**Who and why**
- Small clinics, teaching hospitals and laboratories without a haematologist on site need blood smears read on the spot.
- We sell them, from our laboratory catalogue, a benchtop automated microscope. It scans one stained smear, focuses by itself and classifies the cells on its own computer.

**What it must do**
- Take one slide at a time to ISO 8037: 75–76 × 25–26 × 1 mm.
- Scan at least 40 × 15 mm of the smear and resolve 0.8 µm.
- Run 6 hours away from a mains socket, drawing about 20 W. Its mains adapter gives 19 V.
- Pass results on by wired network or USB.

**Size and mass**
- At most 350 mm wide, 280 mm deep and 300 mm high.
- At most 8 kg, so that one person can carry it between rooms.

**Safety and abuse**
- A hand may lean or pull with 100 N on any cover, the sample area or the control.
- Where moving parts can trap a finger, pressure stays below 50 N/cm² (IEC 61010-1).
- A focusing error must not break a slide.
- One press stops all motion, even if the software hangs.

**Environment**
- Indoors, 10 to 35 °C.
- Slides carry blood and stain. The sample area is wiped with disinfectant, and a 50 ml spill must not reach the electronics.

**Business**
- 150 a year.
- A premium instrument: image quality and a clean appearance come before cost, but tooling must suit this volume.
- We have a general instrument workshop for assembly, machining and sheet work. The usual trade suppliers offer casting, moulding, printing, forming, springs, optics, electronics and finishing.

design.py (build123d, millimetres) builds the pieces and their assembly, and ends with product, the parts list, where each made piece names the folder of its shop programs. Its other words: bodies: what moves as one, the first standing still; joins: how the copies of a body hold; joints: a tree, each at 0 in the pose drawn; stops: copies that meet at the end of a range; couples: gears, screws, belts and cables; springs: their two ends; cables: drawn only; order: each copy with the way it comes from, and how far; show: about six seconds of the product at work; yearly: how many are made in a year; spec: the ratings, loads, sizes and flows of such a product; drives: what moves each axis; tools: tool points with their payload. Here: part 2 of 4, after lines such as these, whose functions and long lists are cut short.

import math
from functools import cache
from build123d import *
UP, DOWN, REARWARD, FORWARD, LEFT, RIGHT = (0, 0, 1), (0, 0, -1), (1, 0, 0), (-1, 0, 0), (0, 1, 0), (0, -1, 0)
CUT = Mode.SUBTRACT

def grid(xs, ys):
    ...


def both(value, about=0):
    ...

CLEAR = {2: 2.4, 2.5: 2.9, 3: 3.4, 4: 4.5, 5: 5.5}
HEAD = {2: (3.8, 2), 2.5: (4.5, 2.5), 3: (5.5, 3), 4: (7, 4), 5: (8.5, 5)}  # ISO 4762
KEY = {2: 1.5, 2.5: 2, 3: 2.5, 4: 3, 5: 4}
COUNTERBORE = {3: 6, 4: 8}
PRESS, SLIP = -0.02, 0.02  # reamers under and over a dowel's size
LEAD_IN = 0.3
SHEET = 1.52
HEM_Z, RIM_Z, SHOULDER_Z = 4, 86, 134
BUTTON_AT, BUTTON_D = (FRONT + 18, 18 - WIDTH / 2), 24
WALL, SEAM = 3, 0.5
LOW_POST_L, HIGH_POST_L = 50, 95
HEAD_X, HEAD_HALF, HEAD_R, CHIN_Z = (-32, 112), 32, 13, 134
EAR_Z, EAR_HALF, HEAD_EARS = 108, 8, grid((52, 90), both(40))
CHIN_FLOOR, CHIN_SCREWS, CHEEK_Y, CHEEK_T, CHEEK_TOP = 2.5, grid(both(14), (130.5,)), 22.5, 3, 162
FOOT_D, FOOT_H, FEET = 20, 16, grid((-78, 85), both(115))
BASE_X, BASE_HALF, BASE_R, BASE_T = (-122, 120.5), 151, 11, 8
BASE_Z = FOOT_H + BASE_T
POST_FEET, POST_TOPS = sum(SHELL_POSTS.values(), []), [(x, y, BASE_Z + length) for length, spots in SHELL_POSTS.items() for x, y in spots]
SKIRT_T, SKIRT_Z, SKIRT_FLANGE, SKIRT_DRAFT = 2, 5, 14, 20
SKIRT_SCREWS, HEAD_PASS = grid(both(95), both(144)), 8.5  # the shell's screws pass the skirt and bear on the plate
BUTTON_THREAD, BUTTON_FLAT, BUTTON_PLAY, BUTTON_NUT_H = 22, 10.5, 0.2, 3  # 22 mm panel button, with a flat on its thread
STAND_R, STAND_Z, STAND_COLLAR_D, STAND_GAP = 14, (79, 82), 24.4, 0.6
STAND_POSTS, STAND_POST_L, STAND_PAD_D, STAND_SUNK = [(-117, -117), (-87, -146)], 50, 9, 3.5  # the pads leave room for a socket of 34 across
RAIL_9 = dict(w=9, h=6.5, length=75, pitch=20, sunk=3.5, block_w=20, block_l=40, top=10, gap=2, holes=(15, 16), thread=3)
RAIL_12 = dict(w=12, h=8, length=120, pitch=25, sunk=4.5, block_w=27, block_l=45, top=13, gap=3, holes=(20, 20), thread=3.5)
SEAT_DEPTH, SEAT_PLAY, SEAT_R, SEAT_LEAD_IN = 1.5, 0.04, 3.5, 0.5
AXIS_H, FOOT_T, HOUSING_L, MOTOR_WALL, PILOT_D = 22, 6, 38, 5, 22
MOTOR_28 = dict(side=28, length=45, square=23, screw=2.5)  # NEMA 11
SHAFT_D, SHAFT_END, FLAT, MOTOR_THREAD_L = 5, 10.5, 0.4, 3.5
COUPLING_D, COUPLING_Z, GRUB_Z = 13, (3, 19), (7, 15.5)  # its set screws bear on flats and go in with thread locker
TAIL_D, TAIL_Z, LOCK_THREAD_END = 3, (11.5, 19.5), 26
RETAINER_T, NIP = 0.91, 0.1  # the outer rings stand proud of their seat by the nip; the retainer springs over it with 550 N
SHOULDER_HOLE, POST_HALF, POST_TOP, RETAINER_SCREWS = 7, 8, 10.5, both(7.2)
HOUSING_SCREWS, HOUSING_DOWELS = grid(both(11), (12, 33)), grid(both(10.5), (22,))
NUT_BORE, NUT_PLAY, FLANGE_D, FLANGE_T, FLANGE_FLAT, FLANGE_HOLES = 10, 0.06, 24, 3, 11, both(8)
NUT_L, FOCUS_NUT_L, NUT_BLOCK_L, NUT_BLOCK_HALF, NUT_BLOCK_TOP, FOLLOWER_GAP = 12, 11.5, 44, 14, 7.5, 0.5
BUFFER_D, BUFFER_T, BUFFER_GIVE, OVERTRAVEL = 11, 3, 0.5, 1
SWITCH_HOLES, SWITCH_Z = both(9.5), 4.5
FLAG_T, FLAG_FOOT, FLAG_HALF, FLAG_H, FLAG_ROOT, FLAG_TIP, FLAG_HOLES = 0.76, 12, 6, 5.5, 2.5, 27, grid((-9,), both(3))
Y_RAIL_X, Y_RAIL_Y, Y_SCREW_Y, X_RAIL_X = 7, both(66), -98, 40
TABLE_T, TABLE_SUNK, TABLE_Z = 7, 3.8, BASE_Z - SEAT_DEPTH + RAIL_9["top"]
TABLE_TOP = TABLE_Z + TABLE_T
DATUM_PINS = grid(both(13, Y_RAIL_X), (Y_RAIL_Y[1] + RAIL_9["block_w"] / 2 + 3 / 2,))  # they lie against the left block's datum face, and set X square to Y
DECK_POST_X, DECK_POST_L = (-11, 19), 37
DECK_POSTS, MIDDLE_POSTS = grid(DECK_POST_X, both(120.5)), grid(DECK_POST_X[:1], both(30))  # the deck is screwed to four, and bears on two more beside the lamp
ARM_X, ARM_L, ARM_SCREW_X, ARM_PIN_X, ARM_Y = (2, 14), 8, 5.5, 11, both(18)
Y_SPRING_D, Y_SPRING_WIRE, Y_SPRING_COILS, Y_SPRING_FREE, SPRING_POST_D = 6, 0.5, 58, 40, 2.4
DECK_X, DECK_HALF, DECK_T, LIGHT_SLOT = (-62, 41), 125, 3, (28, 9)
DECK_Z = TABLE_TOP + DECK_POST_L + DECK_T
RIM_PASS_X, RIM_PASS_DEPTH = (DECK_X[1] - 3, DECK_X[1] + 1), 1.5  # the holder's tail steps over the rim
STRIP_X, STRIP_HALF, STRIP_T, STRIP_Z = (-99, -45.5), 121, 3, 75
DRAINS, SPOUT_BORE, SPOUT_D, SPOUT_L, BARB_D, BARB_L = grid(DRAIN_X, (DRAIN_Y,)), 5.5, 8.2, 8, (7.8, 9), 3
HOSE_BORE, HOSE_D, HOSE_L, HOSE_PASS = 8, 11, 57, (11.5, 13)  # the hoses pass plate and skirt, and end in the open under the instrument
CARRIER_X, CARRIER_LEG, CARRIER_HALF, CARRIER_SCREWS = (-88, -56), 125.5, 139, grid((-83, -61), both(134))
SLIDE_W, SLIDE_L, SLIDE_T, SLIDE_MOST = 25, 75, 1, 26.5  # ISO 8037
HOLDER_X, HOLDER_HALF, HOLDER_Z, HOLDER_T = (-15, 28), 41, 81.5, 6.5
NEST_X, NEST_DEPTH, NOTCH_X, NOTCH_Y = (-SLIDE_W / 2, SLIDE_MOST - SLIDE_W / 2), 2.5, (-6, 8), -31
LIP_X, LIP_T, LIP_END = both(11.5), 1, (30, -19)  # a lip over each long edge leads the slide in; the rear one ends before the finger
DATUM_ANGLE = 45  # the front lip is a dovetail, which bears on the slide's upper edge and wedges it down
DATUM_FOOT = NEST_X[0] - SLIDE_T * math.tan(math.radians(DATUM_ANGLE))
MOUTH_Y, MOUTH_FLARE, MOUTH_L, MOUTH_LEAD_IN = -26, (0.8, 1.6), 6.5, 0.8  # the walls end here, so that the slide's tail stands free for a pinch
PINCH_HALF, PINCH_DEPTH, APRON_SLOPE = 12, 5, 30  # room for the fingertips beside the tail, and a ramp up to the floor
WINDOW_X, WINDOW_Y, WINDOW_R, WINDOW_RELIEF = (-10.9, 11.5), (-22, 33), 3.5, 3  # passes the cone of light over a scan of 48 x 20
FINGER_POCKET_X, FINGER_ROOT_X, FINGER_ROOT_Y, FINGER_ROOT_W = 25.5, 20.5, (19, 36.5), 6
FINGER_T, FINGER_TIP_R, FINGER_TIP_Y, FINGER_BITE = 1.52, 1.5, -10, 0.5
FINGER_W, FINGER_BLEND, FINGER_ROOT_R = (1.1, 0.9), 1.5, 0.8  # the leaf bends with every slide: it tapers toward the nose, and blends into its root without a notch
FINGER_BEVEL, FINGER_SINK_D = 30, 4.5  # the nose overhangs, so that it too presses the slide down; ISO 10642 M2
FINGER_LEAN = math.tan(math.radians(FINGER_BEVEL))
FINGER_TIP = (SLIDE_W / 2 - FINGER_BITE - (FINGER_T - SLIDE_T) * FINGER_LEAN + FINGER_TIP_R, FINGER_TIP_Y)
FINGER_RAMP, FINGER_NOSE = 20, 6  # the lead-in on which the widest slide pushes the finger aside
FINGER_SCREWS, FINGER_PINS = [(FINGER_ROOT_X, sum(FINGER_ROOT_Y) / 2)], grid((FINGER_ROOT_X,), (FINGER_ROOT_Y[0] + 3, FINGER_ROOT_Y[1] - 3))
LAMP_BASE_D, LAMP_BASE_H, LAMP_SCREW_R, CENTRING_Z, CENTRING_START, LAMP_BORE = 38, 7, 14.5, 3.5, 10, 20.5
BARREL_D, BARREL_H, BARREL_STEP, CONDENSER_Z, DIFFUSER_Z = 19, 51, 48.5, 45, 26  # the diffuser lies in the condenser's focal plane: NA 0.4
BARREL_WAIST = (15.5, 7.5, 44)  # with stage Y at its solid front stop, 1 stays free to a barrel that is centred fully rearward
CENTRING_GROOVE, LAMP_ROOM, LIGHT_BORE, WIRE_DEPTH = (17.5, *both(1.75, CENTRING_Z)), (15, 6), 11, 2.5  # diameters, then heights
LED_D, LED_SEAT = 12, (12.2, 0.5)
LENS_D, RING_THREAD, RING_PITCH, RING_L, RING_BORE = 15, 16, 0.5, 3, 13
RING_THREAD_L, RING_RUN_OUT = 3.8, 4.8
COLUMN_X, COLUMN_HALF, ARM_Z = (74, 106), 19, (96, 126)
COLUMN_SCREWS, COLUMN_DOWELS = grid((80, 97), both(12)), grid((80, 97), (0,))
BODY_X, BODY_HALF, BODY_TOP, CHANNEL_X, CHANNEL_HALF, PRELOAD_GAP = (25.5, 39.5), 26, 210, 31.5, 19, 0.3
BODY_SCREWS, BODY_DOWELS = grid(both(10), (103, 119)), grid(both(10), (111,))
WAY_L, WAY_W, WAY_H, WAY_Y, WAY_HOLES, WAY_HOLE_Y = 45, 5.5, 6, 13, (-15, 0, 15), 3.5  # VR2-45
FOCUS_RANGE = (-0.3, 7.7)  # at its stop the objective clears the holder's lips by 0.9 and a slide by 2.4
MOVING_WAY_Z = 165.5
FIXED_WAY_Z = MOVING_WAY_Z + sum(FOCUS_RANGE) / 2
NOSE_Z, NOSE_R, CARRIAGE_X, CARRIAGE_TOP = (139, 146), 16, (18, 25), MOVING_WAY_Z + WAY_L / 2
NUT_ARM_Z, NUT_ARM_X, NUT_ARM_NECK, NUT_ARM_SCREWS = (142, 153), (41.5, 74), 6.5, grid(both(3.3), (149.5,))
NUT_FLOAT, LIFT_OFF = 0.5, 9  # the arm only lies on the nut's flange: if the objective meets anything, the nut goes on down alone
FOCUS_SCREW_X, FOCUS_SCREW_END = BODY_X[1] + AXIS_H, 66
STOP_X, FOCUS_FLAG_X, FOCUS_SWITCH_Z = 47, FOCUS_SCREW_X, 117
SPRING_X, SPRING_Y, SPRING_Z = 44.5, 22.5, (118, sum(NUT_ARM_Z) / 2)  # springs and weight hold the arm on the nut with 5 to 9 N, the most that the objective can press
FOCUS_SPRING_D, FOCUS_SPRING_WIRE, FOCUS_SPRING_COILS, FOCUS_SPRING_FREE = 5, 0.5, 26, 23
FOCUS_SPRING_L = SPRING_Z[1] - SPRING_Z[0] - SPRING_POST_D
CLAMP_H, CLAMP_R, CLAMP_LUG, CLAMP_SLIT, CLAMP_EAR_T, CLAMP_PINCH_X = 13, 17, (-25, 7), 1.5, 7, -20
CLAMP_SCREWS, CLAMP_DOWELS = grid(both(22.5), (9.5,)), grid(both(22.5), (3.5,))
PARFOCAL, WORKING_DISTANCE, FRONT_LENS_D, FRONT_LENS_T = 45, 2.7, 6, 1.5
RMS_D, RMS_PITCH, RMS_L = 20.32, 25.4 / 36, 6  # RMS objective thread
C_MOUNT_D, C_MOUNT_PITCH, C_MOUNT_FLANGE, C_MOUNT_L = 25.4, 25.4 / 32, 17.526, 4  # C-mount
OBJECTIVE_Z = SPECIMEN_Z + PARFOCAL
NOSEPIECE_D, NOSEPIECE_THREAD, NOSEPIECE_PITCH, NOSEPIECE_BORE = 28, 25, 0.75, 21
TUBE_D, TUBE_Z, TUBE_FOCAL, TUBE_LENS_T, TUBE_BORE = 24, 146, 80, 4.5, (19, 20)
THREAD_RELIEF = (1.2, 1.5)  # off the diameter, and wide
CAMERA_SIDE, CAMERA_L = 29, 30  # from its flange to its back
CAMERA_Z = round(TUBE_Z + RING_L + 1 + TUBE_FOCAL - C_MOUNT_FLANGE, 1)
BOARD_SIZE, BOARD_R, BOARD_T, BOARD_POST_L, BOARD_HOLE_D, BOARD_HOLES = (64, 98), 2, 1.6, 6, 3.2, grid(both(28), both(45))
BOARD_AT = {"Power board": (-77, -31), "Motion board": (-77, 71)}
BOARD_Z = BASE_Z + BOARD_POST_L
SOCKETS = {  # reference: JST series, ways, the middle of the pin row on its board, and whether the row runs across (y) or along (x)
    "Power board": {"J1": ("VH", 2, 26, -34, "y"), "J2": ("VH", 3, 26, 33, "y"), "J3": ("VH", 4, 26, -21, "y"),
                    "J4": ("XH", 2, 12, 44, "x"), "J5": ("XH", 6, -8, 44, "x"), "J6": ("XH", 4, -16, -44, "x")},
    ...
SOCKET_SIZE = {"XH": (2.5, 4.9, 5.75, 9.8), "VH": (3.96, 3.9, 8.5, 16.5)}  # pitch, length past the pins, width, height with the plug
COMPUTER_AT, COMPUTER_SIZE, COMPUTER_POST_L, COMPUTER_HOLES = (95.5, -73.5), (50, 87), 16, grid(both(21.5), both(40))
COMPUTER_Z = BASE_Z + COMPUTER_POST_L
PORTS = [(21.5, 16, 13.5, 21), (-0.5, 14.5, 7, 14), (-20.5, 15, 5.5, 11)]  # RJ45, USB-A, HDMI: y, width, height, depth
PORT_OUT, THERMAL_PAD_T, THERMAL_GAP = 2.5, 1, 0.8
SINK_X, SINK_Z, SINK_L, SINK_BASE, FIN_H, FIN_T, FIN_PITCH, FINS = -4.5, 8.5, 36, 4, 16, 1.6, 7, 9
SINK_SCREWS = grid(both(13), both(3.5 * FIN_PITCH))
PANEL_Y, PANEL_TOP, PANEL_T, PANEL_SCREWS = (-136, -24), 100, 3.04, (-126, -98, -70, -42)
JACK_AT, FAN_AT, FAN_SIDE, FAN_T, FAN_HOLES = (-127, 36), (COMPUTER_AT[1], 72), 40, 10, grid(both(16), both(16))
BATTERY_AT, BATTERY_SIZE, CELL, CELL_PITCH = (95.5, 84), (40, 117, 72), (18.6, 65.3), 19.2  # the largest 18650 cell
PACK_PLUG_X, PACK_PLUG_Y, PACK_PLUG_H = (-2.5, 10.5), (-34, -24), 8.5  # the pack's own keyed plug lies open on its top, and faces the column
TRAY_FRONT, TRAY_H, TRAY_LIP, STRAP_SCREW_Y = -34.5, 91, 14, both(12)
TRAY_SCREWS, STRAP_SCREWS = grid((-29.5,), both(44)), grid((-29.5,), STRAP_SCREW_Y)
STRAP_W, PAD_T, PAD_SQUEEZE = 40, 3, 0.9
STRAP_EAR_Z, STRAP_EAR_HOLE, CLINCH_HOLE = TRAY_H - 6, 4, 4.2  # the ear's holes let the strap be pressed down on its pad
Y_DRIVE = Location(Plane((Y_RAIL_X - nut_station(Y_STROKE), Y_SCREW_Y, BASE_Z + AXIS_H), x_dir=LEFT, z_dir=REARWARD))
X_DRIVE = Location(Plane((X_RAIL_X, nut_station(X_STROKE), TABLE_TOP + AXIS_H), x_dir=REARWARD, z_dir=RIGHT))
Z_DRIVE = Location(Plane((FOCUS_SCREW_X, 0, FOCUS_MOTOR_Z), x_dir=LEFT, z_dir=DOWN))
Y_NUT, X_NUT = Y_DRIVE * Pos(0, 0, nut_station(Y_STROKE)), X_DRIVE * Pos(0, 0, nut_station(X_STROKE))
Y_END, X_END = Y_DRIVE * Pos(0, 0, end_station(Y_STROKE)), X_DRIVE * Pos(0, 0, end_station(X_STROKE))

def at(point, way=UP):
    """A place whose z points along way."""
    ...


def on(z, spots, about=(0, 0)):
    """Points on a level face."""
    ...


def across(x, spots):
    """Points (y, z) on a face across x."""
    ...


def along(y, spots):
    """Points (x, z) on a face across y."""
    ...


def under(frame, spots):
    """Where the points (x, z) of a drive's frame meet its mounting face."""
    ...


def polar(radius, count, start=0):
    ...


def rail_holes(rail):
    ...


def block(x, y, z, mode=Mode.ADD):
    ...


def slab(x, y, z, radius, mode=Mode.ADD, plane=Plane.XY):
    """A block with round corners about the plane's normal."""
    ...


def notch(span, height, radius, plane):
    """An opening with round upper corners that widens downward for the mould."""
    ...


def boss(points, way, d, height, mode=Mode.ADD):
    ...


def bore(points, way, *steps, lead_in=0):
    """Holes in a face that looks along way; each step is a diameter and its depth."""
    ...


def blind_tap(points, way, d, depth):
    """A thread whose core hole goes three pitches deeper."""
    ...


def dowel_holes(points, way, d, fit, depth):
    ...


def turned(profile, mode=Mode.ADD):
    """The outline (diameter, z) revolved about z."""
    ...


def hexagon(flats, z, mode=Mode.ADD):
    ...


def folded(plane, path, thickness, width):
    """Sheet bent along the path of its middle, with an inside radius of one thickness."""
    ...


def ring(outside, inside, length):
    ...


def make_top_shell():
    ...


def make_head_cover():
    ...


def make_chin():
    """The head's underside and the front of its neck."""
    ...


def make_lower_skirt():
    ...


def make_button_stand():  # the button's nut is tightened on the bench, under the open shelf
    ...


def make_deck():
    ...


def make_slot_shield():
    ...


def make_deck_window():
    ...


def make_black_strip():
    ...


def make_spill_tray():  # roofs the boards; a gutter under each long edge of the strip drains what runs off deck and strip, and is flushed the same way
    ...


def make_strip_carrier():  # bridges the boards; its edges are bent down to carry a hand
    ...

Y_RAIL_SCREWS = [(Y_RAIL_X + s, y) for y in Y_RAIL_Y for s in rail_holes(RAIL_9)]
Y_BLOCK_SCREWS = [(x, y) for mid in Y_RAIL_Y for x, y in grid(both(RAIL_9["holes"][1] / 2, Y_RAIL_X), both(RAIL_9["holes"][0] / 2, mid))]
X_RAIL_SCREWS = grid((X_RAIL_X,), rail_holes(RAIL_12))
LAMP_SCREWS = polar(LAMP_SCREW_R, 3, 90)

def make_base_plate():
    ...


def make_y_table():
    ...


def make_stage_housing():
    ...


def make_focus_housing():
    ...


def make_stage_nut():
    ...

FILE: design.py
def make_buffer():
    return ring(BUFFER_D, SHOULDER_HOLE, BUFFER_T)


def make_retainer():
    with BuildPart() as part:
        slab(both(POST_HALF), both(POST_TOP), (0, RETAINER_T), 3)
        bore([(0, 0, RETAINER_T)], UP, (SHOULDER_HOLE, RETAINER_T))
        bore(on(RETAINER_T, grid((0,), RETAINER_SCREWS)), UP, (CLEAR[2.5], RETAINER_T))
    return part.part


FLAG_PATH = [(-FLAG_FOOT, FLAG_T / 2), (0, FLAG_T / 2), (0, FLAG_H)]


def make_home_flag():
    with BuildPart() as part:
        folded(Plane.XY, FLAG_PATH, FLAG_T, both(FLAG_HALF))
        block(both(FLAG_T / 2), (FLAG_ROOT, FLAG_H), (FLAG_HALF, FLAG_TIP))
        bore(along(FLAG_T, FLAG_HOLES), LEFT, (CLEAR[2], FLAG_T))
    return part.part


# ---------------------------------------------------------------- slide holder

def mouth_flare(side):
    """The foot of the nest's front (side -1) or rear wall, from as far before the mouth as it runs straight behind it."""
    wall = (DATUM_FOOT, NEST_X[1])[side > 0]
    return [(wall + 2 * side * MOUTH_FLARE[side > 0], MOUTH_Y - MOUTH_L), (wall, MOUTH_Y + MOUTH_L)]


def make_slide_holder():
    """The slide is laid on the open right end and pushed under two lips, on one level floor, to the left end wall.
    A finger presses it into the front dovetail; the two wedge it down on the floor with 0.5 N at least at each edge, ten times its weight."""
    end, floor, wide = SLIDE_L / 2, (-NEST_DEPTH, 0), (HOLDER_X[0], HOLDER_X[1] + 5)
    with BuildPart() as part:
        with BuildSketch() as outline:
            with Locations((sum(HOLDER_X) / 2, 0)):
                Rectangle(HOLDER_X[1] - HOLDER_X[0], 2 * HOLDER_HALF)
            with Locations((HOLDER_X[1], 0)):  # the tail behind the wall
                Rectangle(X_RAIL_X + ARM_X[1] - HOLDER_X[1], NUT_BLOCK_L, align=(Align.MIN, Align.CENTER))
            fillet(outline.vertices().group_by(Axis.X)[1].sort_by(Axis.Y)[1:3], 4)
            fillet([v for v in outline.vertices() if abs(v.Y) == HOLDER_HALF or v.X > X_RAIL_X], 2)
        extrude(amount=-HOLDER_T)
        block(wide, (-HOLDER_HALF, MOUTH_Y), floor, CUT)
        with BuildSketch(Plane.XY.offset(-NEST_DEPTH)):  # between the lips
            Polygon(*[(x + LIP_X[0] - DATUM_FOOT, y) for x, y in mouth_flare(-1)[::-1]], (LIP_X[1], MOUTH_Y - MOUTH_L), (LIP_X[1], end), (LIP_X[0], end), align=None)
        extrude(amount=NEST_DEPTH, mode=CUT)
        block((DATUM_FOOT, 0), (LIP_END[0], end), floor, CUT)
        slab((0, FINGER_POCKET_X), (LIP_END[1], end), floor, 2, CUT)
        with BuildSketch(Plane.XY.offset(-NEST_DEPTH)):  # the dovetail
            Polygon(*mouth_flare(-1)[::-1], (0, MOUTH_Y - MOUTH_L), (0, end), (DATUM_FOOT, end), align=None)
        extrude(amount=NEST_DEPTH, taper=DATUM_ANGLE, mode=CUT)
        with BuildSketch(Plane.XY.offset(-NEST_DEPTH)):  # the slot under the rear lip
            Polygon((0, MOUTH_Y - MOUTH_L), *mouth_flare(1), (NEST_X[1], end), (0, end), align=None)
        extrude(amount=NEST_DEPTH - LIP_T, mode=CUT)
        with BuildSketch(Plane.YZ.offset(wide[0])):  # lead-ins under the lips and up to the floor
            Polygon((MOUTH_Y, -LIP_T), (MOUTH_Y + MOUTH_LEAD_IN, -LIP_T), (MOUTH_Y, MOUTH_LEAD_IN - LIP_T), align=None)
            Polygon((-end, -NEST_DEPTH), (-HOLDER_HALF, -NEST_DEPTH), (-HOLDER_HALF, -NEST_DEPTH - (HOLDER_HALF - end) * math.tan(math.radians(APRON_SLOPE))), align=None)
        extrude(amount=wide[1] - wide[0], mode=CUT)
        for x in ((wide[0] - 5, -PINCH_HALF), (PINCH_HALF, wide[1])):
            slab(x, (-HOLDER_HALF - 5, MOUTH_Y), (-PINCH_DEPTH, 0), 1.5, CUT)
        slab((DATUM_FOOT, DATUM_FOOT + 4), (LIP_END[0], end + 1.8), floor, 1.8, CUT)  # clears the slide's corner
        slab(WINDOW_X, WINDOW_Y, (-HOLDER_T, 0), WINDOW_R, CUT)
        slab(NEST_X, (WINDOW_Y[0] - 1, WINDOW_Y[1] + 1), (-HOLDER_T, WINDOW_RELIEF - HOLDER_T), WINDOW_R, CUT)
        slab(NOTCH_X, (-HOLDER_HALF - 10, NOTCH_Y), (-HOLDER_T, 0), 5, CUT)
        block(RIM_PASS_X, both(HOLDER_HALF), (-HOLDER_T, RIM_PASS_DEPTH - HOLDER_T), CUT)
        bore(on(0, FINGER_SCREWS), UP, (2, HOLDER_T))
        dowel_holes(on(-NEST_DEPTH, FINGER_PINS), UP, 2.5, PRESS, HOLDER_T - NEST_DEPTH)
        bore(on(0, grid((X_RAIL_X + ARM_SCREW_X,), ARM_Y)), UP, (CLEAR[3], HOLDER_T))
        dowel_holes(on(-HOLDER_T, grid((X_RAIL_X + ARM_PIN_X,), ARM_Y)), DOWN, 2.5, SLIP, 4.5)
    return part.part


def finger_blank():
    with BuildPart() as part:
        with BuildSketch() as outline:
            with BuildLine():
                front, rear = [TangentArc((root, FINGER_ROOT_Y[0] + 1), (tip, FINGER_TIP_Y), tangent=(0, -1))
                               for root, tip in zip(both(FINGER_W[0] / 2, FINGER_ROOT_X), both(FINGER_W[1] / 2, FINGER_TIP[0]))]
                Line(front @ 0, rear @ 0)
                Line(front @ 1, rear @ 1)
            make_face()
            with Locations(Pos(*FINGER_TIP) * Rot(0, 0, FINGER_RAMP) * Pos(0, -FINGER_NOSE / 2)):
                SlotCenterToCenter(FINGER_NOSE, 2 * FINGER_TIP_R, rotation=90)
            with Locations(*FINGER_SCREWS):
                RectangleRounded(FINGER_ROOT_W, FINGER_ROOT_Y[1] - FINGER_ROOT_Y[0], FINGER_ROOT_R)
            fillet(outline.vertices().sort_by_distance((FINGER_ROOT_X, FINGER_ROOT_Y[0], 0))[:2], FINGER_BLEND)
        extrude(amount=FINGER_T)
    return part.part


FINGER_FLANKS = [Pos(*FINGER_TIP) * Rot(0, 0, turn) * Pos(-FINGER_TIP_R, 0) for turn in (0, FINGER_RAMP)]  # where the nose bears, and its lead-in


def make_slide_finger():
    """A curved leaf, taller than the slide, that springs in its own plane; two pins set it. It is drawn free, biting into the narrowest slide."""
    with BuildPart() as part:
        add(finger_blank())
        for flank in FINGER_FLANKS:
            with BuildSketch(Plane(flank * Plane.XZ.location)):
                Polygon((-FINGER_T * FINGER_LEAN, 0), (FINGER_T * FINGER_LEAN, 0), (-FINGER_T * FINGER_LEAN, 2 * FINGER_T), align=None)
            extrude(amount=FINGER_NOSE + FINGER_TIP_R, both=True, mode=CUT)
        bore(on(FINGER_T, FINGER_SCREWS), UP, (CLEAR[2], FINGER_T), lead_in=(FINGER_SINK_D - CLEAR[2]) / 2)
        bore(on(FINGER_T, FINGER_PINS), UP, (2.5 + SLIP, FINGER_T))
    return part.part


# ---------------------------------------------------------------- lamp

def make_lamp_base():
    with BuildPart() as part:
        turned([(LAMP_BORE, 0), (LAMP_BASE_D, 0), (LAMP_BASE_D, LAMP_BASE_H - 0.5), (LAMP_BASE_D - 1, LAMP_BASE_H), (LAMP_BORE + 1, LAMP_BASE_H), (LAMP_BORE, LAMP_BASE_H - 0.5)])
        bore(on(LAMP_BASE_H, LAMP_SCREWS), UP, (COUNTERBORE[3], 3.2), (CLEAR[3], LAMP_BASE_H))
        for x, y in polar(LAMP_BASE_D / 2, 3, CENTRING_START):
            bore([(x, y, CENTRING_Z)], (x, y, 0), (3, 10))
    return part.part


def lens_cell(depth):
    """From the mouth inward: the retaining ring's thread, its run-out and the lens's seat."""
    core, seat = RING_THREAD - RING_PITCH, LENS_D + 0.1
    return [(RING_THREAD, 0), (RING_THREAD, RING_THREAD_L), (core, RING_THREAD_L), (core, RING_RUN_OUT), (seat, RING_RUN_OUT), (seat, depth)]


def make_lamp_barrel():
    """Three centring screws bear in the groove at its foot; with the Y table at the rear, a key reaches them all."""
    (groove, low, high), (waist, foot, head) = CENTRING_GROOVE, BARREL_WAIST
    with BuildPart() as part:
        turned([(LAMP_ROOM[0], 0), (BARREL_D - 1, 0), (BARREL_D, 0.5), (BARREL_D, low), (groove, low), (groove, high), (BARREL_D, high),
                (BARREL_D, foot), (waist, foot), (waist, head), (BARREL_D, head),
                (BARREL_D, BARREL_STEP), (BARREL_D - 1, BARREL_STEP), (BARREL_D - 1, BARREL_H), *[(d, BARREL_H - z) for d, z in lens_cell(BARREL_H - CONDENSER_Z)],
                (RING_BORE, CONDENSER_Z), (RING_BORE, DIFFUSER_Z), (LIGHT_BORE, DIFFUSER_Z), (LIGHT_BORE, LAMP_ROOM[1]), LAMP_ROOM])
    return part.part


def lens_ring():
    with BuildPart() as part:
        add(ring(RING_THREAD, RING_BORE, RING_L))
        block(both(RING_THREAD), both(0.8), (RING_L - 1, RING_L), CUT)  # for the ring key
    return part.part


def make_drip_tray():
    hub, top = BARREL_D - 0.8, BARREL_H - BARREL_STEP
    with BuildPart() as part:
        turned([(hub, 0), (36, 0), (36, top), (33.6, top), (33.6, 1), (hub + 2.4, 1), (hub + 2.4, top), (hub, top)])
    return part.part


# ---------------------------------------------------------------- column and focus slide

FOCUS_SWITCH = Location(Plane((FOCUS_FLAG_X, COLUMN_HALF, FOCUS_SWITCH_Z), x_dir=FORWARD, z_dir=DOWN))
FOCUS_FLAG = Location(Plane((FOCUS_FLAG_X, COLUMN_HALF, SPRING_Z[1]), x_dir=FORWARD, z_dir=DOWN))
FIXED_WAY_SCREWS = grid(both(WAY_Y + WAY_HOLE_Y), [FIXED_WAY_Z + z for z in WAY_HOLES])
MOVING_WAY_SCREWS = grid(both(WAY_Y - WAY_HOLE_Y), [MOVING_WAY_Z + z for z in WAY_HOLES])
PRELOAD_SCREWS = grid((CHANNEL_X - WAY_H / 2,), [FIXED_WAY_Z + z for z in WAY_HOLES])
TONGUE_X, CLAMP_Z = CARRIAGE_X[1] + WAY_H, BODY_TOP - CLAMP_H


def make_column():
    with BuildPart() as part:
        with BuildSketch(Plane.XZ) as side:
            Polygon((COLUMN_X[0], BASE_Z), (COLUMN_X[1], BASE_Z), (COLUMN_X[1], ARM_Z[1]), (BODY_X[1], ARM_Z[1]), (BODY_X[1], ARM_Z[0]), (COLUMN_X[0], ARM_Z[0]), align=None)
            fillet(side.vertices().sort_by_distance((COLUMN_X[0], ARM_Z[0]))[0], 8)
            fillet(side.vertices().sort_by_distance((COLUMN_X[1], ARM_Z[1]))[0], 20)
        extrude(amount=COLUMN_HALF, both=True)
        blind_tap(on(BASE_Z, COLUMN_SCREWS), DOWN, 5, 13.5)
        dowel_holes(on(BASE_Z, COLUMN_DOWELS), DOWN, 4, SLIP, 7)
        blind_tap(across(BODY_X[1], BODY_SCREWS), FORWARD, 4, 10)
        dowel_holes(across(BODY_X[1], BODY_DOWELS), FORWARD, 4, PRESS, 7)
        blind_tap([(STOP_X, 0, ARM_Z[1])], UP, 4, 10)
        blind_tap(along(COLUMN_HALF, [(FOCUS_FLAG_X + x, FOCUS_SWITCH_Z) for x in SWITCH_HOLES]), LEFT, 2, 4)
    return part.part


def make_focus_body():
    front, back = BODY_X
    floor = back - CHANNEL_X
    with BuildPart() as part:
        block(BODY_X, both(BODY_HALF), (ARM_Z[0], BODY_TOP))
        block((front, CHANNEL_X), (-CHANNEL_HALF - PRELOAD_GAP, CHANNEL_HALF), (ARM_Z[0], BODY_TOP), CUT)
        slab(both(NUT_ARM_NECK + 1.5), (NUT_ARM_Z[0] - 2.5, NUT_ARM_Z[1] + FOCUS_RANGE[1] + 2.5), BODY_X, 3.5, CUT, Plane.YZ)
        bore(across(CHANNEL_X, BODY_SCREWS), FORWARD, (COUNTERBORE[4], 4.2), (CLEAR[4], floor))
        dowel_holes(across(back, BODY_DOWELS), REARWARD, 4, SLIP, floor)
        bore(across(back, FIXED_WAY_SCREWS), REARWARD, (COUNTERBORE[3], 3.2), (CLEAR[3], floor))
        bore(across(back, CHIN_SCREWS), REARWARD, (CLEAR[3], floor))
        bore(under(Z_DRIVE, HOUSING_SCREWS), REARWARD, (3, floor))
        dowel_holes(under(Z_DRIVE, HOUSING_DOWELS), REARWARD, 3, PRESS, floor)
        blind_tap(across(back, grid(both(SPRING_Y), SPRING_Z[:1])), REARWARD, 3, 6)
        blind_tap(across(front, [(y, CLAMP_Z + z) for y, z in CLAMP_SCREWS]), FORWARD, 3, 6)
        dowel_holes(across(front, [(y, CLAMP_Z + z) for y, z in CLAMP_DOWELS]), FORWARD, 3, PRESS, 7)
        bore(along(-BODY_HALF, PRELOAD_SCREWS), RIGHT, (3, BODY_HALF - CHANNEL_HALF))
    return part.part


def make_focus_carriage():
    with BuildPart() as part:
        with BuildSketch(Plane.XY.offset(NOSE_Z[0])):
            Circle(NOSE_R)
            Rectangle(CARRIAGE_X[1], 2 * NOSE_R, align=(Align.MIN, Align.CENTER))
        extrude(amount=NOSE_Z[1] - NOSE_Z[0])
        block(CARRIAGE_X, both(NOSE_R), (NOSE_Z[0], CARRIAGE_TOP))
        block((CARRIAGE_X[1], TONGUE_X), both(WAY_Y - 0.5 - WAY_W), (NOSE_Z[0], CARRIAGE_TOP))
        bore([(0, 0, NOSE_Z[0])], DOWN, (NOSEPIECE_THREAD, NOSE_Z[1] - NOSE_Z[0]))
        bore(across(CARRIAGE_X[0], MOVING_WAY_SCREWS + NUT_ARM_SCREWS), FORWARD, (CLEAR[3], TONGUE_X - CARRIAGE_X[0]))
    return part.part


def make_nut_arm():
    """It reaches from the carriage through the body's window to the focus screw."""
    with BuildPart() as part:
        slab(NUT_ARM_X, both(COLUMN_HALF), NUT_ARM_Z, 1)
        block((TONGUE_X, NUT_ARM_X[0]), both(NUT_ARM_NECK), NUT_ARM_Z)
        fillet([e for e in part.edges().filter_by(Axis.Z) if abs(e.center().X - NUT_ARM_X[0]) < 0.1 and abs(e.center().Y) < NUT_ARM_NECK + 0.1], 2.8)
        bore([(FOCUS_SCREW_X, 0, NUT_ARM_Z[0])], DOWN, (NUT_BORE + NUT_FLOAT, NUT_ARM_Z[1] - NUT_ARM_Z[0]), lead_in=LEAD_IN)
        blind_tap(on(NUT_ARM_Z[0], grid((FOCUS_SCREW_X,), FLANGE_HOLES)), DOWN, 2, 5)
        blind_tap(across(TONGUE_X, NUT_ARM_SCREWS), FORWARD, 3, 8)
        blind_tap([(SPRING_X, COLUMN_HALF, SPRING_Z[1])], LEFT, 3, 6)
        blind_tap([(SPRING_X, -COLUMN_HALF, SPRING_Z[1])], RIGHT, 3, 6)
        blind_tap([tuple((FOCUS_FLAG * Pos(x, 0, z)).position) for x, z in FLAG_HOLES], LEFT, 2, 4)
    return part.part


def make_focus_spring():
    return ring(FOCUS_SPRING_D, FOCUS_SPRING_D - 2 * FOCUS_SPRING_WIRE, FOCUS_SPRING_L)


def make_tube_clamp():
    lug_x, lug_half = CLAMP_LUG
    with BuildPart() as part:
        with BuildSketch() as outline:
            Circle(CLAMP_R)
            Rectangle(BODY_X[0], 2 * CLAMP_R, align=(Align.MIN, Align.CENTER))
            Rectangle(-lug_x, 2 * lug_half, align=(Align.MAX, Align.CENTER))
            with Locations((BODY_X[0], 0)):
                Rectangle(CLAMP_EAR_T, 2 * BODY_HALF, align=(Align.MAX, Align.CENTER))
            fillet([v for v in outline.vertices() if lug_x < v.X < -1], 3.5)
            fillet([v for v in outline.vertices() if v.X > 1 and abs(v.Y) == CLAMP_R], 2.85)
        extrude(amount=CLAMP_H)
        bore([(0, 0, CLAMP_H)], UP, (TUBE_D, CLAMP_H), lead_in=0.5)
        block((lug_x, 0), both(CLAMP_SLIT / 2), (0, CLAMP_H), CUT)
        bore([(CLAMP_PINCH_X, -lug_half, CLAMP_H / 2)], RIGHT, (CLEAR[3], lug_half), (3, 2 * lug_half))
        bore(across(BODY_X[0], CLAMP_SCREWS), REARWARD, (CLEAR[3], CLAMP_EAR_T))
        dowel_holes(across(BODY_X[0], CLAMP_DOWELS), REARWARD, 3, SLIP, CLAMP_EAR_T)
    return part.part

def make_nosepiece():
    """RMS thread below; M25 x 0.75 above, which goes in with thread locker."""
    flange, length = NOSE_Z[0] - OBJECTIVE_Z, NOSE_Z[1] - 0.5 - OBJECTIVE_Z
    neck, start = NOSEPIECE_THREAD - THREAD_RELIEF[0], flange + THREAD_RELIEF[1]
    with BuildPart() as part:
        turned([(RMS_D, 0), (NOSEPIECE_D - 1, 0), (NOSEPIECE_D, 0.5), (NOSEPIECE_D, flange), (neck, flange), (neck, start), (NOSEPIECE_THREAD, start),
                (NOSEPIECE_THREAD, length - 0.5), (NOSEPIECE_THREAD - 1, length), (NOSEPIECE_BORE, length), (NOSEPIECE_BORE, RMS_L), (RMS_D, RMS_L)])
    return part.part


def make_lens_tube():
    """The tube lens sits in its lower end; a C-mount thread on top takes the camera."""
    collar, top, d = BODY_TOP - TUBE_Z, CAMERA_Z - TUBE_Z, TUBE_D - 0.03
    drill_point = (TUBE_BORE[0] - RING_BORE) / 2 * math.tan(math.radians(20))
    seat, neck, start, end = RING_L + TUBE_LENS_T, C_MOUNT_D - THREAD_RELIEF[0], top + THREAD_RELIEF[1], top + C_MOUNT_L
    with BuildPart() as part:
        turned([(18.4, 0), (19, 0.3), (19, 11), (d - 1, 11), (d, 11.5), (d, collar), (NOSEPIECE_D, collar), (NOSEPIECE_D, top), (neck, top), (neck, start),
                (C_MOUNT_D, start), (C_MOUNT_D, end - 0.4), (C_MOUNT_D - 0.8, end), (TUBE_BORE[0], end), TUBE_BORE, (RING_BORE, TUBE_BORE[1] - drill_point), (RING_BORE, seat), *lens_cell(seat)[::-1]])
    return part.part


def make_dust_collar():
    """A baffle, stuck on centred round the nosepiece; it stands clear, so that it can't drag on the focus."""
    return ring(NOSEPIECE_D + 10, NOSEPIECE_D + 0.4, 1)


# ---------------------------------------------------------------- electrics

def board(name):
    with BuildPart() as part:
        slab(both(BOARD_SIZE[0] / 2), both(BOARD_SIZE[1] / 2), (0, BOARD_T), BOARD_R)
        bore(on(BOARD_T, BOARD_HOLES), UP, (BOARD_HOLE_D, BOARD_T))
        for series, ways, x, y, _ in SOCKETS[name].values():
            if series == "VH":  # the power sockets' pins
                bore([(x, y + (k - (ways - 1) / 2) * SOCKET_SIZE[series][0], BOARD_T) for k in range(ways)], UP, (1.7, BOARD_T))
    return part.part


def make_power_board():
    return board("Power board")


def make_motion_board():
    return board("Motion board")


def make_heat_sink():
    half = ((FINS - 1) * FIN_PITCH + FIN_T) / 2
    with BuildPart() as part:
        with BuildSketch(Plane.YZ):
            Rectangle(2 * half, SINK_BASE, align=(Align.CENTER, Align.MIN))
            with GridLocations(FIN_PITCH, 0, FINS, 1):
                Rectangle(FIN_T, SINK_BASE + FIN_H, align=(Align.CENTER, Align.MIN))
        extrude(amount=SINK_L / 2, both=True)
        bore(on(SINK_BASE, SINK_SCREWS), UP, (CLEAR[2.5], SINK_BASE))
    return part.part


def make_rear_panel():
    """Drawn flat: its x and y are the product's y and z."""
    with BuildPart() as part:
        with BuildSketch():
            add(notch(PANEL_Y, (HEM_Z, PANEL_TOP), 3, Plane.XY))
            with Locations(*grid(PANEL_SCREWS, (BASE_Z - BASE_T / 2,)), *[(FAN_AT[0] + u, FAN_AT[1] + v) for u, v in FAN_HOLES]):
                Circle(CLEAR[3] / 2, mode=CUT)
            with Locations(JACK_AT):
                Circle(8.2 / 2, mode=CUT)
            for y, width, height, _ in PORTS:
                with Locations((COMPUTER_AT[1] + y, COMPUTER_Z - height / 2)):
                    RectangleRounded(width + 1, height + 1, 0.5, mode=CUT)
            for v in range(-14, 15, 7):  # the fan's grille
                with Locations((FAN_AT[0], FAN_AT[1] + v)):
                    SlotOverall(round(2 * math.sqrt((FAN_SIDE / 2 - 1.5) ** 2 - v * v)), 4, mode=CUT)
        extrude(amount=PANEL_T)
    return part.part


PACK_X, PACK_Y = BATTERY_SIZE[0] / 2 + SHEET, BATTERY_SIZE[1] / 2 + SHEET  # the middles of the sheets round the pack
STRAP_TOP = SHEET + BATTERY_SIZE[2] + PAD_T - PAD_SQUEEZE + SHEET / 2
TRAY_PATH = [(TRAY_FRONT, SHEET / 2), (PACK_X, SHEET / 2), (PACK_X, TRAY_H)]
LIP_PATH = [(-PACK_Y, TRAY_LIP), (-PACK_Y, SHEET / 2), (PACK_Y, SHEET / 2), (PACK_Y, TRAY_LIP)]
STRAP_PATH = [(TRAY_FRONT, 1.5 * SHEET), (-PACK_X, 1.5 * SHEET), (-PACK_X, STRAP_TOP), (PACK_X - SHEET, STRAP_TOP), (PACK_X - SHEET, TRAY_H)]
TRAY_HALF, LIP_HALF, STRAP_EAR_SCREWS = PACK_Y - 3 * SHEET, 11, grid(STRAP_SCREW_Y, (STRAP_EAR_Z,))


def make_battery_tray():
    with BuildPart() as part:
        folded(Plane.XZ, TRAY_PATH, SHEET, both(TRAY_HALF))
        folded(Plane.YZ, LIP_PATH, SHEET, both(LIP_HALF))
        bore(across(PACK_X + SHEET / 2, STRAP_EAR_SCREWS), REARWARD, (CLINCH_HOLE, SHEET))
        bore(on(SHEET, TRAY_SCREWS + STRAP_SCREWS), UP, (CLEAR[3], SHEET))
    return part.part


def make_battery_strap():
    """Its foot is screwed down and its ear to the tray's wall, so that strap and tray close round the pack."""
    with BuildPart() as part:
        folded(Plane.XZ, STRAP_PATH, SHEET, both(STRAP_W / 2))
        bore(on(2 * SHEET, STRAP_SCREWS), UP, (CLEAR[3], SHEET))
        bore(across(PACK_X - SHEET / 2, STRAP_EAR_SCREWS), REARWARD, (STRAP_EAR_HOLE, SHEET))
    return part.part


def make_battery_pad():
    with BuildPart() as part:
        slab(both(15), both(STRAP_W / 2 - 1), (0, PAD_T), 3)
    return part.part


# ---------------------------------------------------------------- bought parts

def shank(d, length):
    return [(0, -length), (0.76 * d, -length), (d, 0.12 * d - length), (d, 0)]


@cache
def cap_screw(d, length):  # ISO 4762
    across_head, height = HEAD[d]
    with BuildPart() as part:
        turned([*shank(d, length), (across_head, 0), (across_head, 0.9 * height), (across_head - 0.2 * height, height), (0, height)])
        hexagon(KEY[d], (0.45 * height, height), CUT)
    return part.part


@cache
def button_screw(d, length):  # ISO 7380
    height = 0.55 * d
    with BuildPart() as part:
        turned([*shank(d, length), (1.9 * d, 0), (1.9 * d, 0.15 * height), (1.73 * d, 0.4 * height), (1.3 * d, 0.8 * height), (0.8 * d, height), (0, height)])
        hexagon({3: 2, 4: 2.5}[d], (0.4 * height, height), CUT)
    return part.part


def countersunk_screw(length):  # ISO 10642 M2
    with BuildPart() as part:
        turned([*shank(2, length)[:-1], (2, -1.24), (4.48, 0), (0, 0)])
        hexagon(1.3, (-0.8, 0), CUT)
    return part.part


@cache
def set_screw(length):  # ISO 4026 M3
    with BuildPart() as part:
        turned([*shank(3, length), (0, 0)])
        hexagon(1.5, (-1.5, 0), CUT)
    return part.part


def shoulder_screw(length):
    with BuildPart() as part:
        turned([*shank(2, 4), (3, 0), (3, length), (4.8, length), (4.8, length + 2), (0, length + 2)])
        hexagon(2, (length + 0.7, length + 2), CUT)
    return part.part


def hex_nut(d, flats, height):
    with BuildPart() as part:
        hexagon(flats, (0, height))
        bore([(0, 0, height)], UP, (d, height))
    return part.part


def clinch_nut():  # M3
    with BuildPart() as part:
        turned([(3, -0.9), (CLINCH_HOLE, -0.9), (CLINCH_HOLE, 0), (6.3, 0), (6.3, 1.5), (3, 1.5)])
    return part.part


def hex_bolt(length):  # ISO 4017 M4
    with BuildPart() as part:
        turned([*shank(4, length), (0, 0)])
        hexagon(7, (0, 2.8))
    return part.part


@cache
def dowel(d, length):  # ISO 2338
    with BuildPart() as part:
        turned([(0, 0), (0.8 * d, 0), (d, 0.1 * d), (d, length - 0.1 * d), (0.8 * d, length), (0, length)])
    return part.part


def insert(d, length):
    with BuildPart() as part:
        turned([(d, -length), (d + 1, -length), (d + 1, 0), (d, 0)])
    return part.part


def standoff(length, d=3):
    with BuildPart() as part:
        hexagon(HEAD[d][0], (0, length))
        turned([*shank(d, 6), (0, 0)])
        bore([(0, 0, length)], UP, (d, min(length - 1, 2 * d + 1)))
    return part.part


def spring_post():
    with BuildPart() as part:
        turned([*shank(3, 5), (SPRING_POST_D, 0), (SPRING_POST_D, 7.5), (3.4, 7.5), (3.4, 8.3), (0, 8.3)])
        hexagon(4, (0, 0.9))
    return part.part


def damping_foot():
    with BuildPart() as part:
        turned([(0, -FOOT_H), (FOOT_D - 3, -FOOT_H), (FOOT_D, 1.5 - FOOT_H), (FOOT_D, 0), (4, 0), (4, 7), (0, 7)])
    return part.part


def rail_section(rail, grow):
    with BuildSketch(Plane.YZ) as section:
        Rectangle(rail["w"] + 2 * grow, rail["h"] + grow, align=(Align.CENTER, Align.MIN))
        with Locations(*grid(both(rail["w"] / 2), (rail["h"] - 2,))):
            Circle(1 - grow, mode=CUT)
    return section.sketch


def ball_rail(rail):
    section = rail_section(rail, 0)
    with BuildPart() as part:
        extrude(section, amount=rail["length"] / 2, both=True)
        bore(on(rail["h"], grid(rail_holes(rail), (0,))), UP, (6, rail["sunk"]), (3.5, rail["h"]))
    return part.part


def rail_block_holes(rail):
    return grid(both(rail["holes"][1] / 2), both(rail["holes"][0] / 2))


def rail_block(rail):
    section = rail_section(rail, 0.03)
    with BuildPart() as part:
        block(both(rail["block_l"] / 2 - 5), both(rail["block_w"] / 2), (rail["gap"], rail["top"]))
        block(both(rail["block_l"] / 2), both(rail["block_w"] / 2 - 0.3), (rail["gap"], rail["top"] - 0.4))  # ball returns and wipers
        extrude(section, amount=rail["block_l"], both=True, mode=CUT)
        bore(on(rail["top"], rail_block_holes(rail)), UP, (3, rail["thread"] + 0.3))
    return part.part


def roller_way(side):
    """One way of a pair, about the line of its rollers; the moving way (side -1) carries the rollers and their cage."""
    shift = side * (CHANNEL_X - TONGUE_X) / 2
    with BuildPart() as part:
        block(both(WAY_H / 2, shift), both(WAY_W / 2, side * (0.5 + WAY_W / 2)), both(WAY_L / 2))
        Box(2.04, 2.04, WAY_L, rotation=(0, 0, 45), mode=CUT)
        if side < 0:
            with Locations((0, -0.05, 0)):
                Box(2.04, 2.04, WAY_L - 16, rotation=(0, 0, 45))
        bore(across(WAY_H / 2 + shift, grid((side * WAY_HOLE_Y,), WAY_HOLES)), REARWARD, (3, WAY_H))
    return part.part


def motor_holes(motor):
    return grid(both(motor["square"] / 2), both(motor["square"] / 2))


def motor_case(motor):
    half, length = motor["side"] / 2, motor["length"]
    with BuildPart() as part:
        for z, corner in (((-length, 9 - length), 1.5), ((9 - length, -7), 4), ((-7, 0), 1.5)):  # rear bell, stator stack, front bell
            with BuildSketch(Plane.XY.offset(z[0])) as outline:
                Rectangle(2 * half, 2 * half)
                chamfer(outline.vertices(), corner)
            extrude(amount=z[1] - z[0])
        boss([(0, 0, 0)], UP, PILOT_D - 0.02, 2)
        with Locations((0, half + 3, 5.5 - length)):  # socket and plug
            Box(12, 6, 6)
        bore([(0, 0, 2)], UP, (SHAFT_D + 0.06, length))
        bore([(0, 0, -7)], UP, (16.4, length - 14))
        bore(on(0, motor_holes(motor)), UP, (motor["screw"], MOTOR_THREAD_L))
    return part.part


def motor_rotor(motor):
    back = -motor["length"]
    with BuildPart() as part:
        turned([(0, back + 3), (SHAFT_D, back + 3), (SHAFT_D, back + 7.1), (16, back + 7.1), (16, -7.1), (SHAFT_D, -7.1), (SHAFT_D, SHAFT_END - 0.3), (SHAFT_D - 0.6, SHAFT_END), (0, SHAFT_END)])
        block(both(3), (SHAFT_D / 2 - FLAT, 3), (COUPLING_Z[0], SHAFT_END), CUT)
    return part.part


def coupling():
    middle = (SHAFT_END + TAIL_Z[0]) / 2
    with BuildPart() as part:
        turned([(SHAFT_D + 0.02, COUPLING_Z[0]), (COUPLING_D, COUPLING_Z[0]), (COUPLING_D, COUPLING_Z[1]), (TAIL_D, COUPLING_Z[1]), (TAIL_D, middle), (SHAFT_D + 0.02, middle)])
        for k in (-1, 0, 1):  # the beams' slits
            block((-COUPLING_D, 3) if k else (-3, COUPLING_D), both(COUPLING_D), both(0.2, middle + 1.3 * k), CUT)
        bore(along(COUPLING_D / 2, grid((0,), GRUB_Z)), LEFT, (3, COUPLING_D / 2))
    return part.part


def home_switch():
    with BuildPart() as part:
        block(both(12.5), (0, 3), both(2.5))
        block(both(6.7), (0, 6), (-10, 2.5))
        block(both(3), (0, 6), (-10, -2), CUT)
        bore(along(3, grid(SWITCH_HOLES, (0,))), LEFT, (2.3, 3))
    return part.part


def objective():
    tip = WORKING_DISTANCE - PARFOCAL
    with BuildPart() as part:
        turned([(FRONT_LENS_D, tip + FRONT_LENS_T), (FRONT_LENS_D, tip), (9, tip), (13, tip + 3), (14, tip + 8), (17, tip + 9), (17, -27), (21, -25), (21, -12), (23, -11), (23, 0), (RMS_D, 0), (RMS_D, 4.5), (9, 4.5), (9, -25), (FRONT_LENS_D - 1, tip + FRONT_LENS_T)])
        with Locations((0, 0, tip + 12)), PolarLocations(17 / 2, 30):  # the knurled grip
            Box(0.6, 0.6, 6, rotation=(0, 0, 45), mode=CUT)
    return part.part


def lens(thickness, crown):
    """A lens whose rim stands on z = 0, with its curved face below."""
    with BuildPart() as part:
        with BuildSketch(Plane.XZ):
            with BuildLine():
                Polyline((0, -crown), (0, thickness), (LENS_D / 2, thickness), (LENS_D / 2, 0), (RING_BORE / 2 - 0.2, 0))
                TangentArc((0, -crown), (RING_BORE / 2 - 0.2, 0), tangent=(1, 0))
            make_face()
        revolve(axis=Axis.Z)
    return part.part


def disc(d, thickness):
    with BuildPart() as part:
        boss([(0, 0, 0)], UP, d, thickness)
    return part.part


def led():
    with BuildPart() as part:
        boss([(0, 0, 0)], UP, LED_D, 1.6)
        block(both(1.75), both(1.75), (1.6, 2.4))
        boss([(0, 0, 2.4)], UP, 3, 1.2)
    return part.part


def camera():
    with BuildPart() as part:
        slab(both(CAMERA_SIDE / 2), both(CAMERA_SIDE / 2), (0, CAMERA_L), 2)
        block((CAMERA_SIDE / 2, 23), (-12, 4), (CAMERA_L - 9, CAMERA_L - 2))  # USB 3 socket with its angled plug
        bore([(0, 0, 0)], DOWN, (C_MOUNT_D, 6), (16, C_MOUNT_FLANGE))
    return part.part


def button_body():
    with BuildPart() as part:
        turned([(0, -26), (18, -26), (18, -16), (BUTTON_THREAD, -16), (BUTTON_THREAD, 0), (BUTTON_D, 0), (BUTTON_D, 0.6), (BUTTON_D - 2, 1.5), (19.1, 1.5), (19.1, -4), (0, -4)])
        block((BUTTON_FLAT, BUTTON_D), both(BUTTON_D), (-16, 0), CUT)
        block(both(6), both(3), (-32, -26))  # terminals in their plug
    return part.part


def button_cap():
    with BuildPart() as part:
        turned([(0, -4), (19, -4), (19, 1.5), (18, 2), (15.5, 2), (15, 1.2), (14.4, 1.2), (14, 1.8), (0, 1.8)])
    return part.part


def jack():
    with BuildPart() as part:
        turned([(0, -13), (6.5, -13), (6.5, -8), (8, -8), (8, 0), (10, 0), (10, 2), (5.6, 2), (5.6, -7), (2, -7), (2, 0), (0, 0)])
    return part.part


def computer():
    half_x, half_y = COMPUTER_SIZE[0] / 2, COMPUTER_SIZE[1] / 2
    with BuildPart() as part:
        slab(both(half_x), both(half_y), (0, BOARD_T), 2)
        block((-half_x + 1, -half_x + 7), both(35), (BOARD_T, 4))  # the module's socket
        block((-half_x + 1, half_x - 4), both(35), (4, 5.2))
        block(both(10, SINK_X), both(10), (5.2, SINK_Z - THERMAL_GAP))
        boss(on(5.2, SINK_SCREWS, (SINK_X, 0)), UP, 4.5, SINK_Z - 5.2)
        bore(on(SINK_Z, SINK_SCREWS, (SINK_X, 0)), UP, (2.5, 4.5))
        for y, width, height, depth in PORTS:
            block((half_x + PORT_OUT - depth, half_x + PORT_OUT), both(width / 2, y), (-height, 0))
            block((half_x - 7, half_x + PORT_OUT), both(width / 2 - 1, y), (1 - height, -1), CUT)
        for x, y in ((-9, 39.5), (9, 39.5), (0, -39.5)):  # plugs for motion board, camera and fan
            block(both(6, x), both(2.5, y), (BOARD_T, 9))
        block((-3, 5), both(4, 35), (-9, 0))  # supply plug
        bore(on(BOARD_T, COMPUTER_HOLES), UP, (3.2, BOARD_T))
    return part.part


def thermal_pad():
    with BuildPart() as part:
        block(both(10), both(10), (-THERMAL_PAD_T, 0))
    return part.part


def fan():
    with BuildPart() as part:
        slab(both(FAN_SIDE / 2), both(FAN_SIDE / 2), (-FAN_T, 0), 3)
        bore([(0, 0, 0)], UP, (FAN_SIDE - 2, FAN_T))
        boss([(0, 0, 0)], DOWN, 18, FAN_T - 0.5)
        block(both(FAN_SIDE / 2), both(1), (-1.2, 0))
        block(both(1), both(FAN_SIDE / 2), (-1.2, 0))
        with Locations(*[Rot(0, 0, k * 360 / 7) * Pos(13, 0, -5.5) * Rot(50, 0, 0) for k in range(7)]):
            Box(10, 8, 0.8)
        bore(on(0, FAN_HOLES), UP, (3, FAN_T))
    return part.part


def battery():
    x, y, z = BATTERY_SIZE
    with BuildPart() as part:
        slab(both(x / 2), both(y / 2), (0, 2), x / 4)  # cell holders, with the protection board in the upper one
        slab(both(x / 2), both(y / 2), (2 + CELL[1], z), x / 4)
        block(both(CELL_PITCH / 2), both(2.5 * CELL_PITCH), (2, 2 + CELL[1]))
        boss(on(2, grid(both(CELL_PITCH / 2), [(k - 2.5) * CELL_PITCH for k in range(6)])), UP, *CELL)
        block(PACK_PLUG_X, PACK_PLUG_Y, (z, z + PACK_PLUG_H))
    return part.part


@cache
def socket(series, ways):
    """A JST header with its keyed plug, about the middle of its pin row."""
    pitch, ends, width, height = SOCKET_SIZE[series]
    half = (pitch * (ways - 1) + ends) / 2
    with BuildPart() as part:
        block(both(half), both(width / 2), (0, 0.7 * height))
        block(both(half - 0.7), both(width / 2 - 0.8), (0, height))
        block(both(0.6), (0, width / 2), (0, height))
    return part.part


def cable_clip(width=19, height=7, bridge=1.2):
    with BuildPart() as part:
        block(both(5), both(width / 2 + 1.5), (0, height))
        block(both(5), both(width / 2), (0.6, height - bridge), CUT)
    return part.part


# ---------------------------------------------------------------- assembly

DRIVES, STAGE_DRIVES, NUT_BLOCKS, END_BLOCKS = (Y_DRIVE, X_DRIVE, Z_DRIVE), (Y_DRIVE, X_DRIVE), (Y_NUT, X_NUT), (Y_END, X_END)
SWITCHES = [*[e * Pos(0, NUT_BLOCK_TOP, SWITCH_Z) for e in END_BLOCKS], FOCUS_SWITCH]
FLAGS = [*[n * Pos(0, NUT_BLOCK_TOP, 0) for n in NUT_BLOCKS], FOCUS_FLAG]
FOCUS_NUT = Pos(FOCUS_SCREW_X, 0, NUT_ARM_Z[0]) * Rot(0, 0, 90)
X_RAIL = Pos(X_RAIL_X, 0, TABLE_TOP - SEAT_DEPTH) * Rot(0, 0, 90)
WAY_X = (CHANNEL_X + CARRIAGE_X[1]) / 2
PANEL = Location(Plane.YZ.offset(BASE_X[1]))
PANEL_X = BASE_X[1] + PANEL_T
BATTERY = Pos(*BATTERY_AT, BASE_Z)
SINK = Pos(COMPUTER_AT[0] + SINK_X, COMPUTER_AT[1], COMPUTER_Z + SINK_Z)
BOARD_POSTS = [p for middle in BOARD_AT.values() for p in on(BASE_Z, BOARD_HOLES, middle)]
ALL_SOCKETS = [(board_name, ref, *size) for board_name, sockets in SOCKETS.items() for ref, size in sockets.items()]


def socket_name(series, ways):
    return f"Socket {series} {ways}"


def sockets(series, ways):
    return [Pos(BOARD_AT[b][0] + x, BOARD_AT[b][1] + y, BOARD_Z + BOARD_T) * Rot(0, 0, 90 * (row == "y")) * socket(s, w) for b, _, s, w, x, y, row in ALL_SOCKETS if (s, w) == (series, ways)]


def placed(part, points, way=UP, frames=(Location(),)):
    return [frame * at(p, way) * part for frame in frames for p in points]


def each(part, frames, shift=Location()):
    return [frame * shift * part for frame in frames]


if __name__ == "__main__":
    stage_nut, buffer = make_stage_nut(), make_buffer()
    half_block, foot_top = NUT_BLOCK_L / 2, FOOT_T - AXIS_H
    assembly = Compound(children=[
        Pos(0, 0, BASE_Z) * make_base_plate(),  # Base plate-1
        Location() * make_top_shell(),  # Top shell-1
        Location() * make_head_cover(),  # Head cover-1
        Location() * make_chin(),  # Chin-1
        Location() * make_lower_skirt(),  # Lower skirt-1
        *placed(damping_foot(), on(FOOT_H, FEET)),  # Foot
        *placed(insert(4, 8), POST_TOPS, DOWN),  # Shell insert
        *placed(standoff(LOW_POST_L, 4), POST_TOPS[:4], DOWN),  # Low post
        *placed(standoff(HIGH_POST_L, 4), POST_TOPS[4:], DOWN),  # High post
        *placed(button_screw(4, 16), on(FOOT_H, POST_FEET), DOWN),  # Shell screw
        *placed(button_screw(3, 8), on(FOOT_H - SKIRT_T, SKIRT_SCREWS), DOWN),  # Skirt screw
        *placed(insert(3, 6), on(EAR_Z, HEAD_EARS), DOWN) + placed(insert(3, 6), across(CHANNEL_X, CHIN_SCREWS), REARWARD),  # Cover insert
        *placed(cap_screw(3, 8), on(EAR_Z - WALL, HEAD_EARS), DOWN),  # Head screw
        *placed(cap_screw(3, 12), across(BODY_X[1], CHIN_SCREWS), REARWARD),  # Chin screw
        Pos(0, 0, CHIN_Z + CHIN_FLOOR) * make_dust_collar(),  # Dust collar-1
        Pos(*BUTTON_AT, RIM_Z) * button_body(),  # Button body-1
        Pos(*BUTTON_AT, RIM_Z) * button_cap(),  # Button cap-1
        Pos(*BUTTON_AT, STAND_Z[0] - BUTTON_NUT_H) * Rot(0, 0, 15) * hex_nut(BUTTON_THREAD, 25, BUTTON_NUT_H),  # Button nut-1
        Pos(*BUTTON_AT) * make_button_stand(),  # Button stand-1
        *placed(standoff(STAND_POST_L), on(BASE_Z, STAND_POSTS)),  # Button post
        *placed(cap_screw(3, 10), on(STAND_Z[1] - STAND_SUNK, STAND_POSTS)),  # Stand screw
        Pos(0, 0, BASE_Z) * make_strip_carrier(),  # Strip carrier-1
        *placed(cap_screw(3, 8), on(BASE_Z + SHEET, CARRIER_SCREWS)),  # Carrier screw
        Location() * make_spill_tray(),  # Spill tray-1
        *placed(ring(HOSE_D, HOSE_BORE, HOSE_L), on(HEM_Z, DRAINS)),  # Drain hose
        Pos(0, 0, STRIP_Z - STRIP_T) * make_black_strip(),  # Black strip-1

        *placed(ball_rail(RAIL_9), on(BASE_Z - SEAT_DEPTH, grid((Y_RAIL_X,), Y_RAIL_Y))),  # Y rail
        *placed(rail_block(RAIL_9), on(BASE_Z - SEAT_DEPTH, grid((Y_RAIL_X,), Y_RAIL_Y))),  # Y block
        *placed(cap_screw(3, 8), on(BASE_Z - SEAT_DEPTH + RAIL_9["h"] - RAIL_9["sunk"], Y_RAIL_SCREWS)),  # Y rail screw
        Pos(0, 0, TABLE_TOP) * make_y_table(),  # Y table-1
        *placed(dowel(3, 10), on(TABLE_TOP - 10, DATUM_PINS)),  # Datum pin
        *placed(cap_screw(3, 6), on(TABLE_TOP - TABLE_SUNK, Y_BLOCK_SCREWS)),  # Table screw
        X_RAIL * ball_rail(RAIL_12),  # X rail-1
        X_RAIL * rail_block(RAIL_12),  # X block-1
        *placed(cap_screw(3, 8), on(TABLE_TOP - SEAT_DEPTH + RAIL_12["h"] - RAIL_12["sunk"], X_RAIL_SCREWS)),  # X rail screw
        *placed(standoff(DECK_POST_L), on(TABLE_TOP, DECK_POSTS + MIDDLE_POSTS)),  # Deck post
        Pos(0, 0, DECK_Z - DECK_T) * make_deck(),  # Deck-1
        *placed(button_screw(3, 8), on(DECK_Z, DECK_POSTS)),  # Deck screw
        Pos(0, 0, DECK_Z) * make_slot_shield(),  # Slot shield-1
        Pos(0, 0, DECK_Z) * make_deck_window(),  # Deck window-1

        *each(make_stage_housing(), STAGE_DRIVES),  # Stage housing
        Z_DRIVE * make_focus_housing(),  # Focus housing-1
        *placed(cap_screw(3, 12), along(foot_top, HOUSING_SCREWS), LEFT, DRIVES),  # Housing screw
        *placed(dowel(3, 10), along(-AXIS_H - 5.5, HOUSING_DOWELS), LEFT, DRIVES),  # Housing dowel
        *each(motor_case(MOTOR_28), [Y_DRIVE * Rot(0, 0, -90), X_DRIVE * Rot(0, 0, 90)]),  # Stage motor
        *each(motor_rotor(MOTOR_28), STAGE_DRIVES),  # Stage rotor
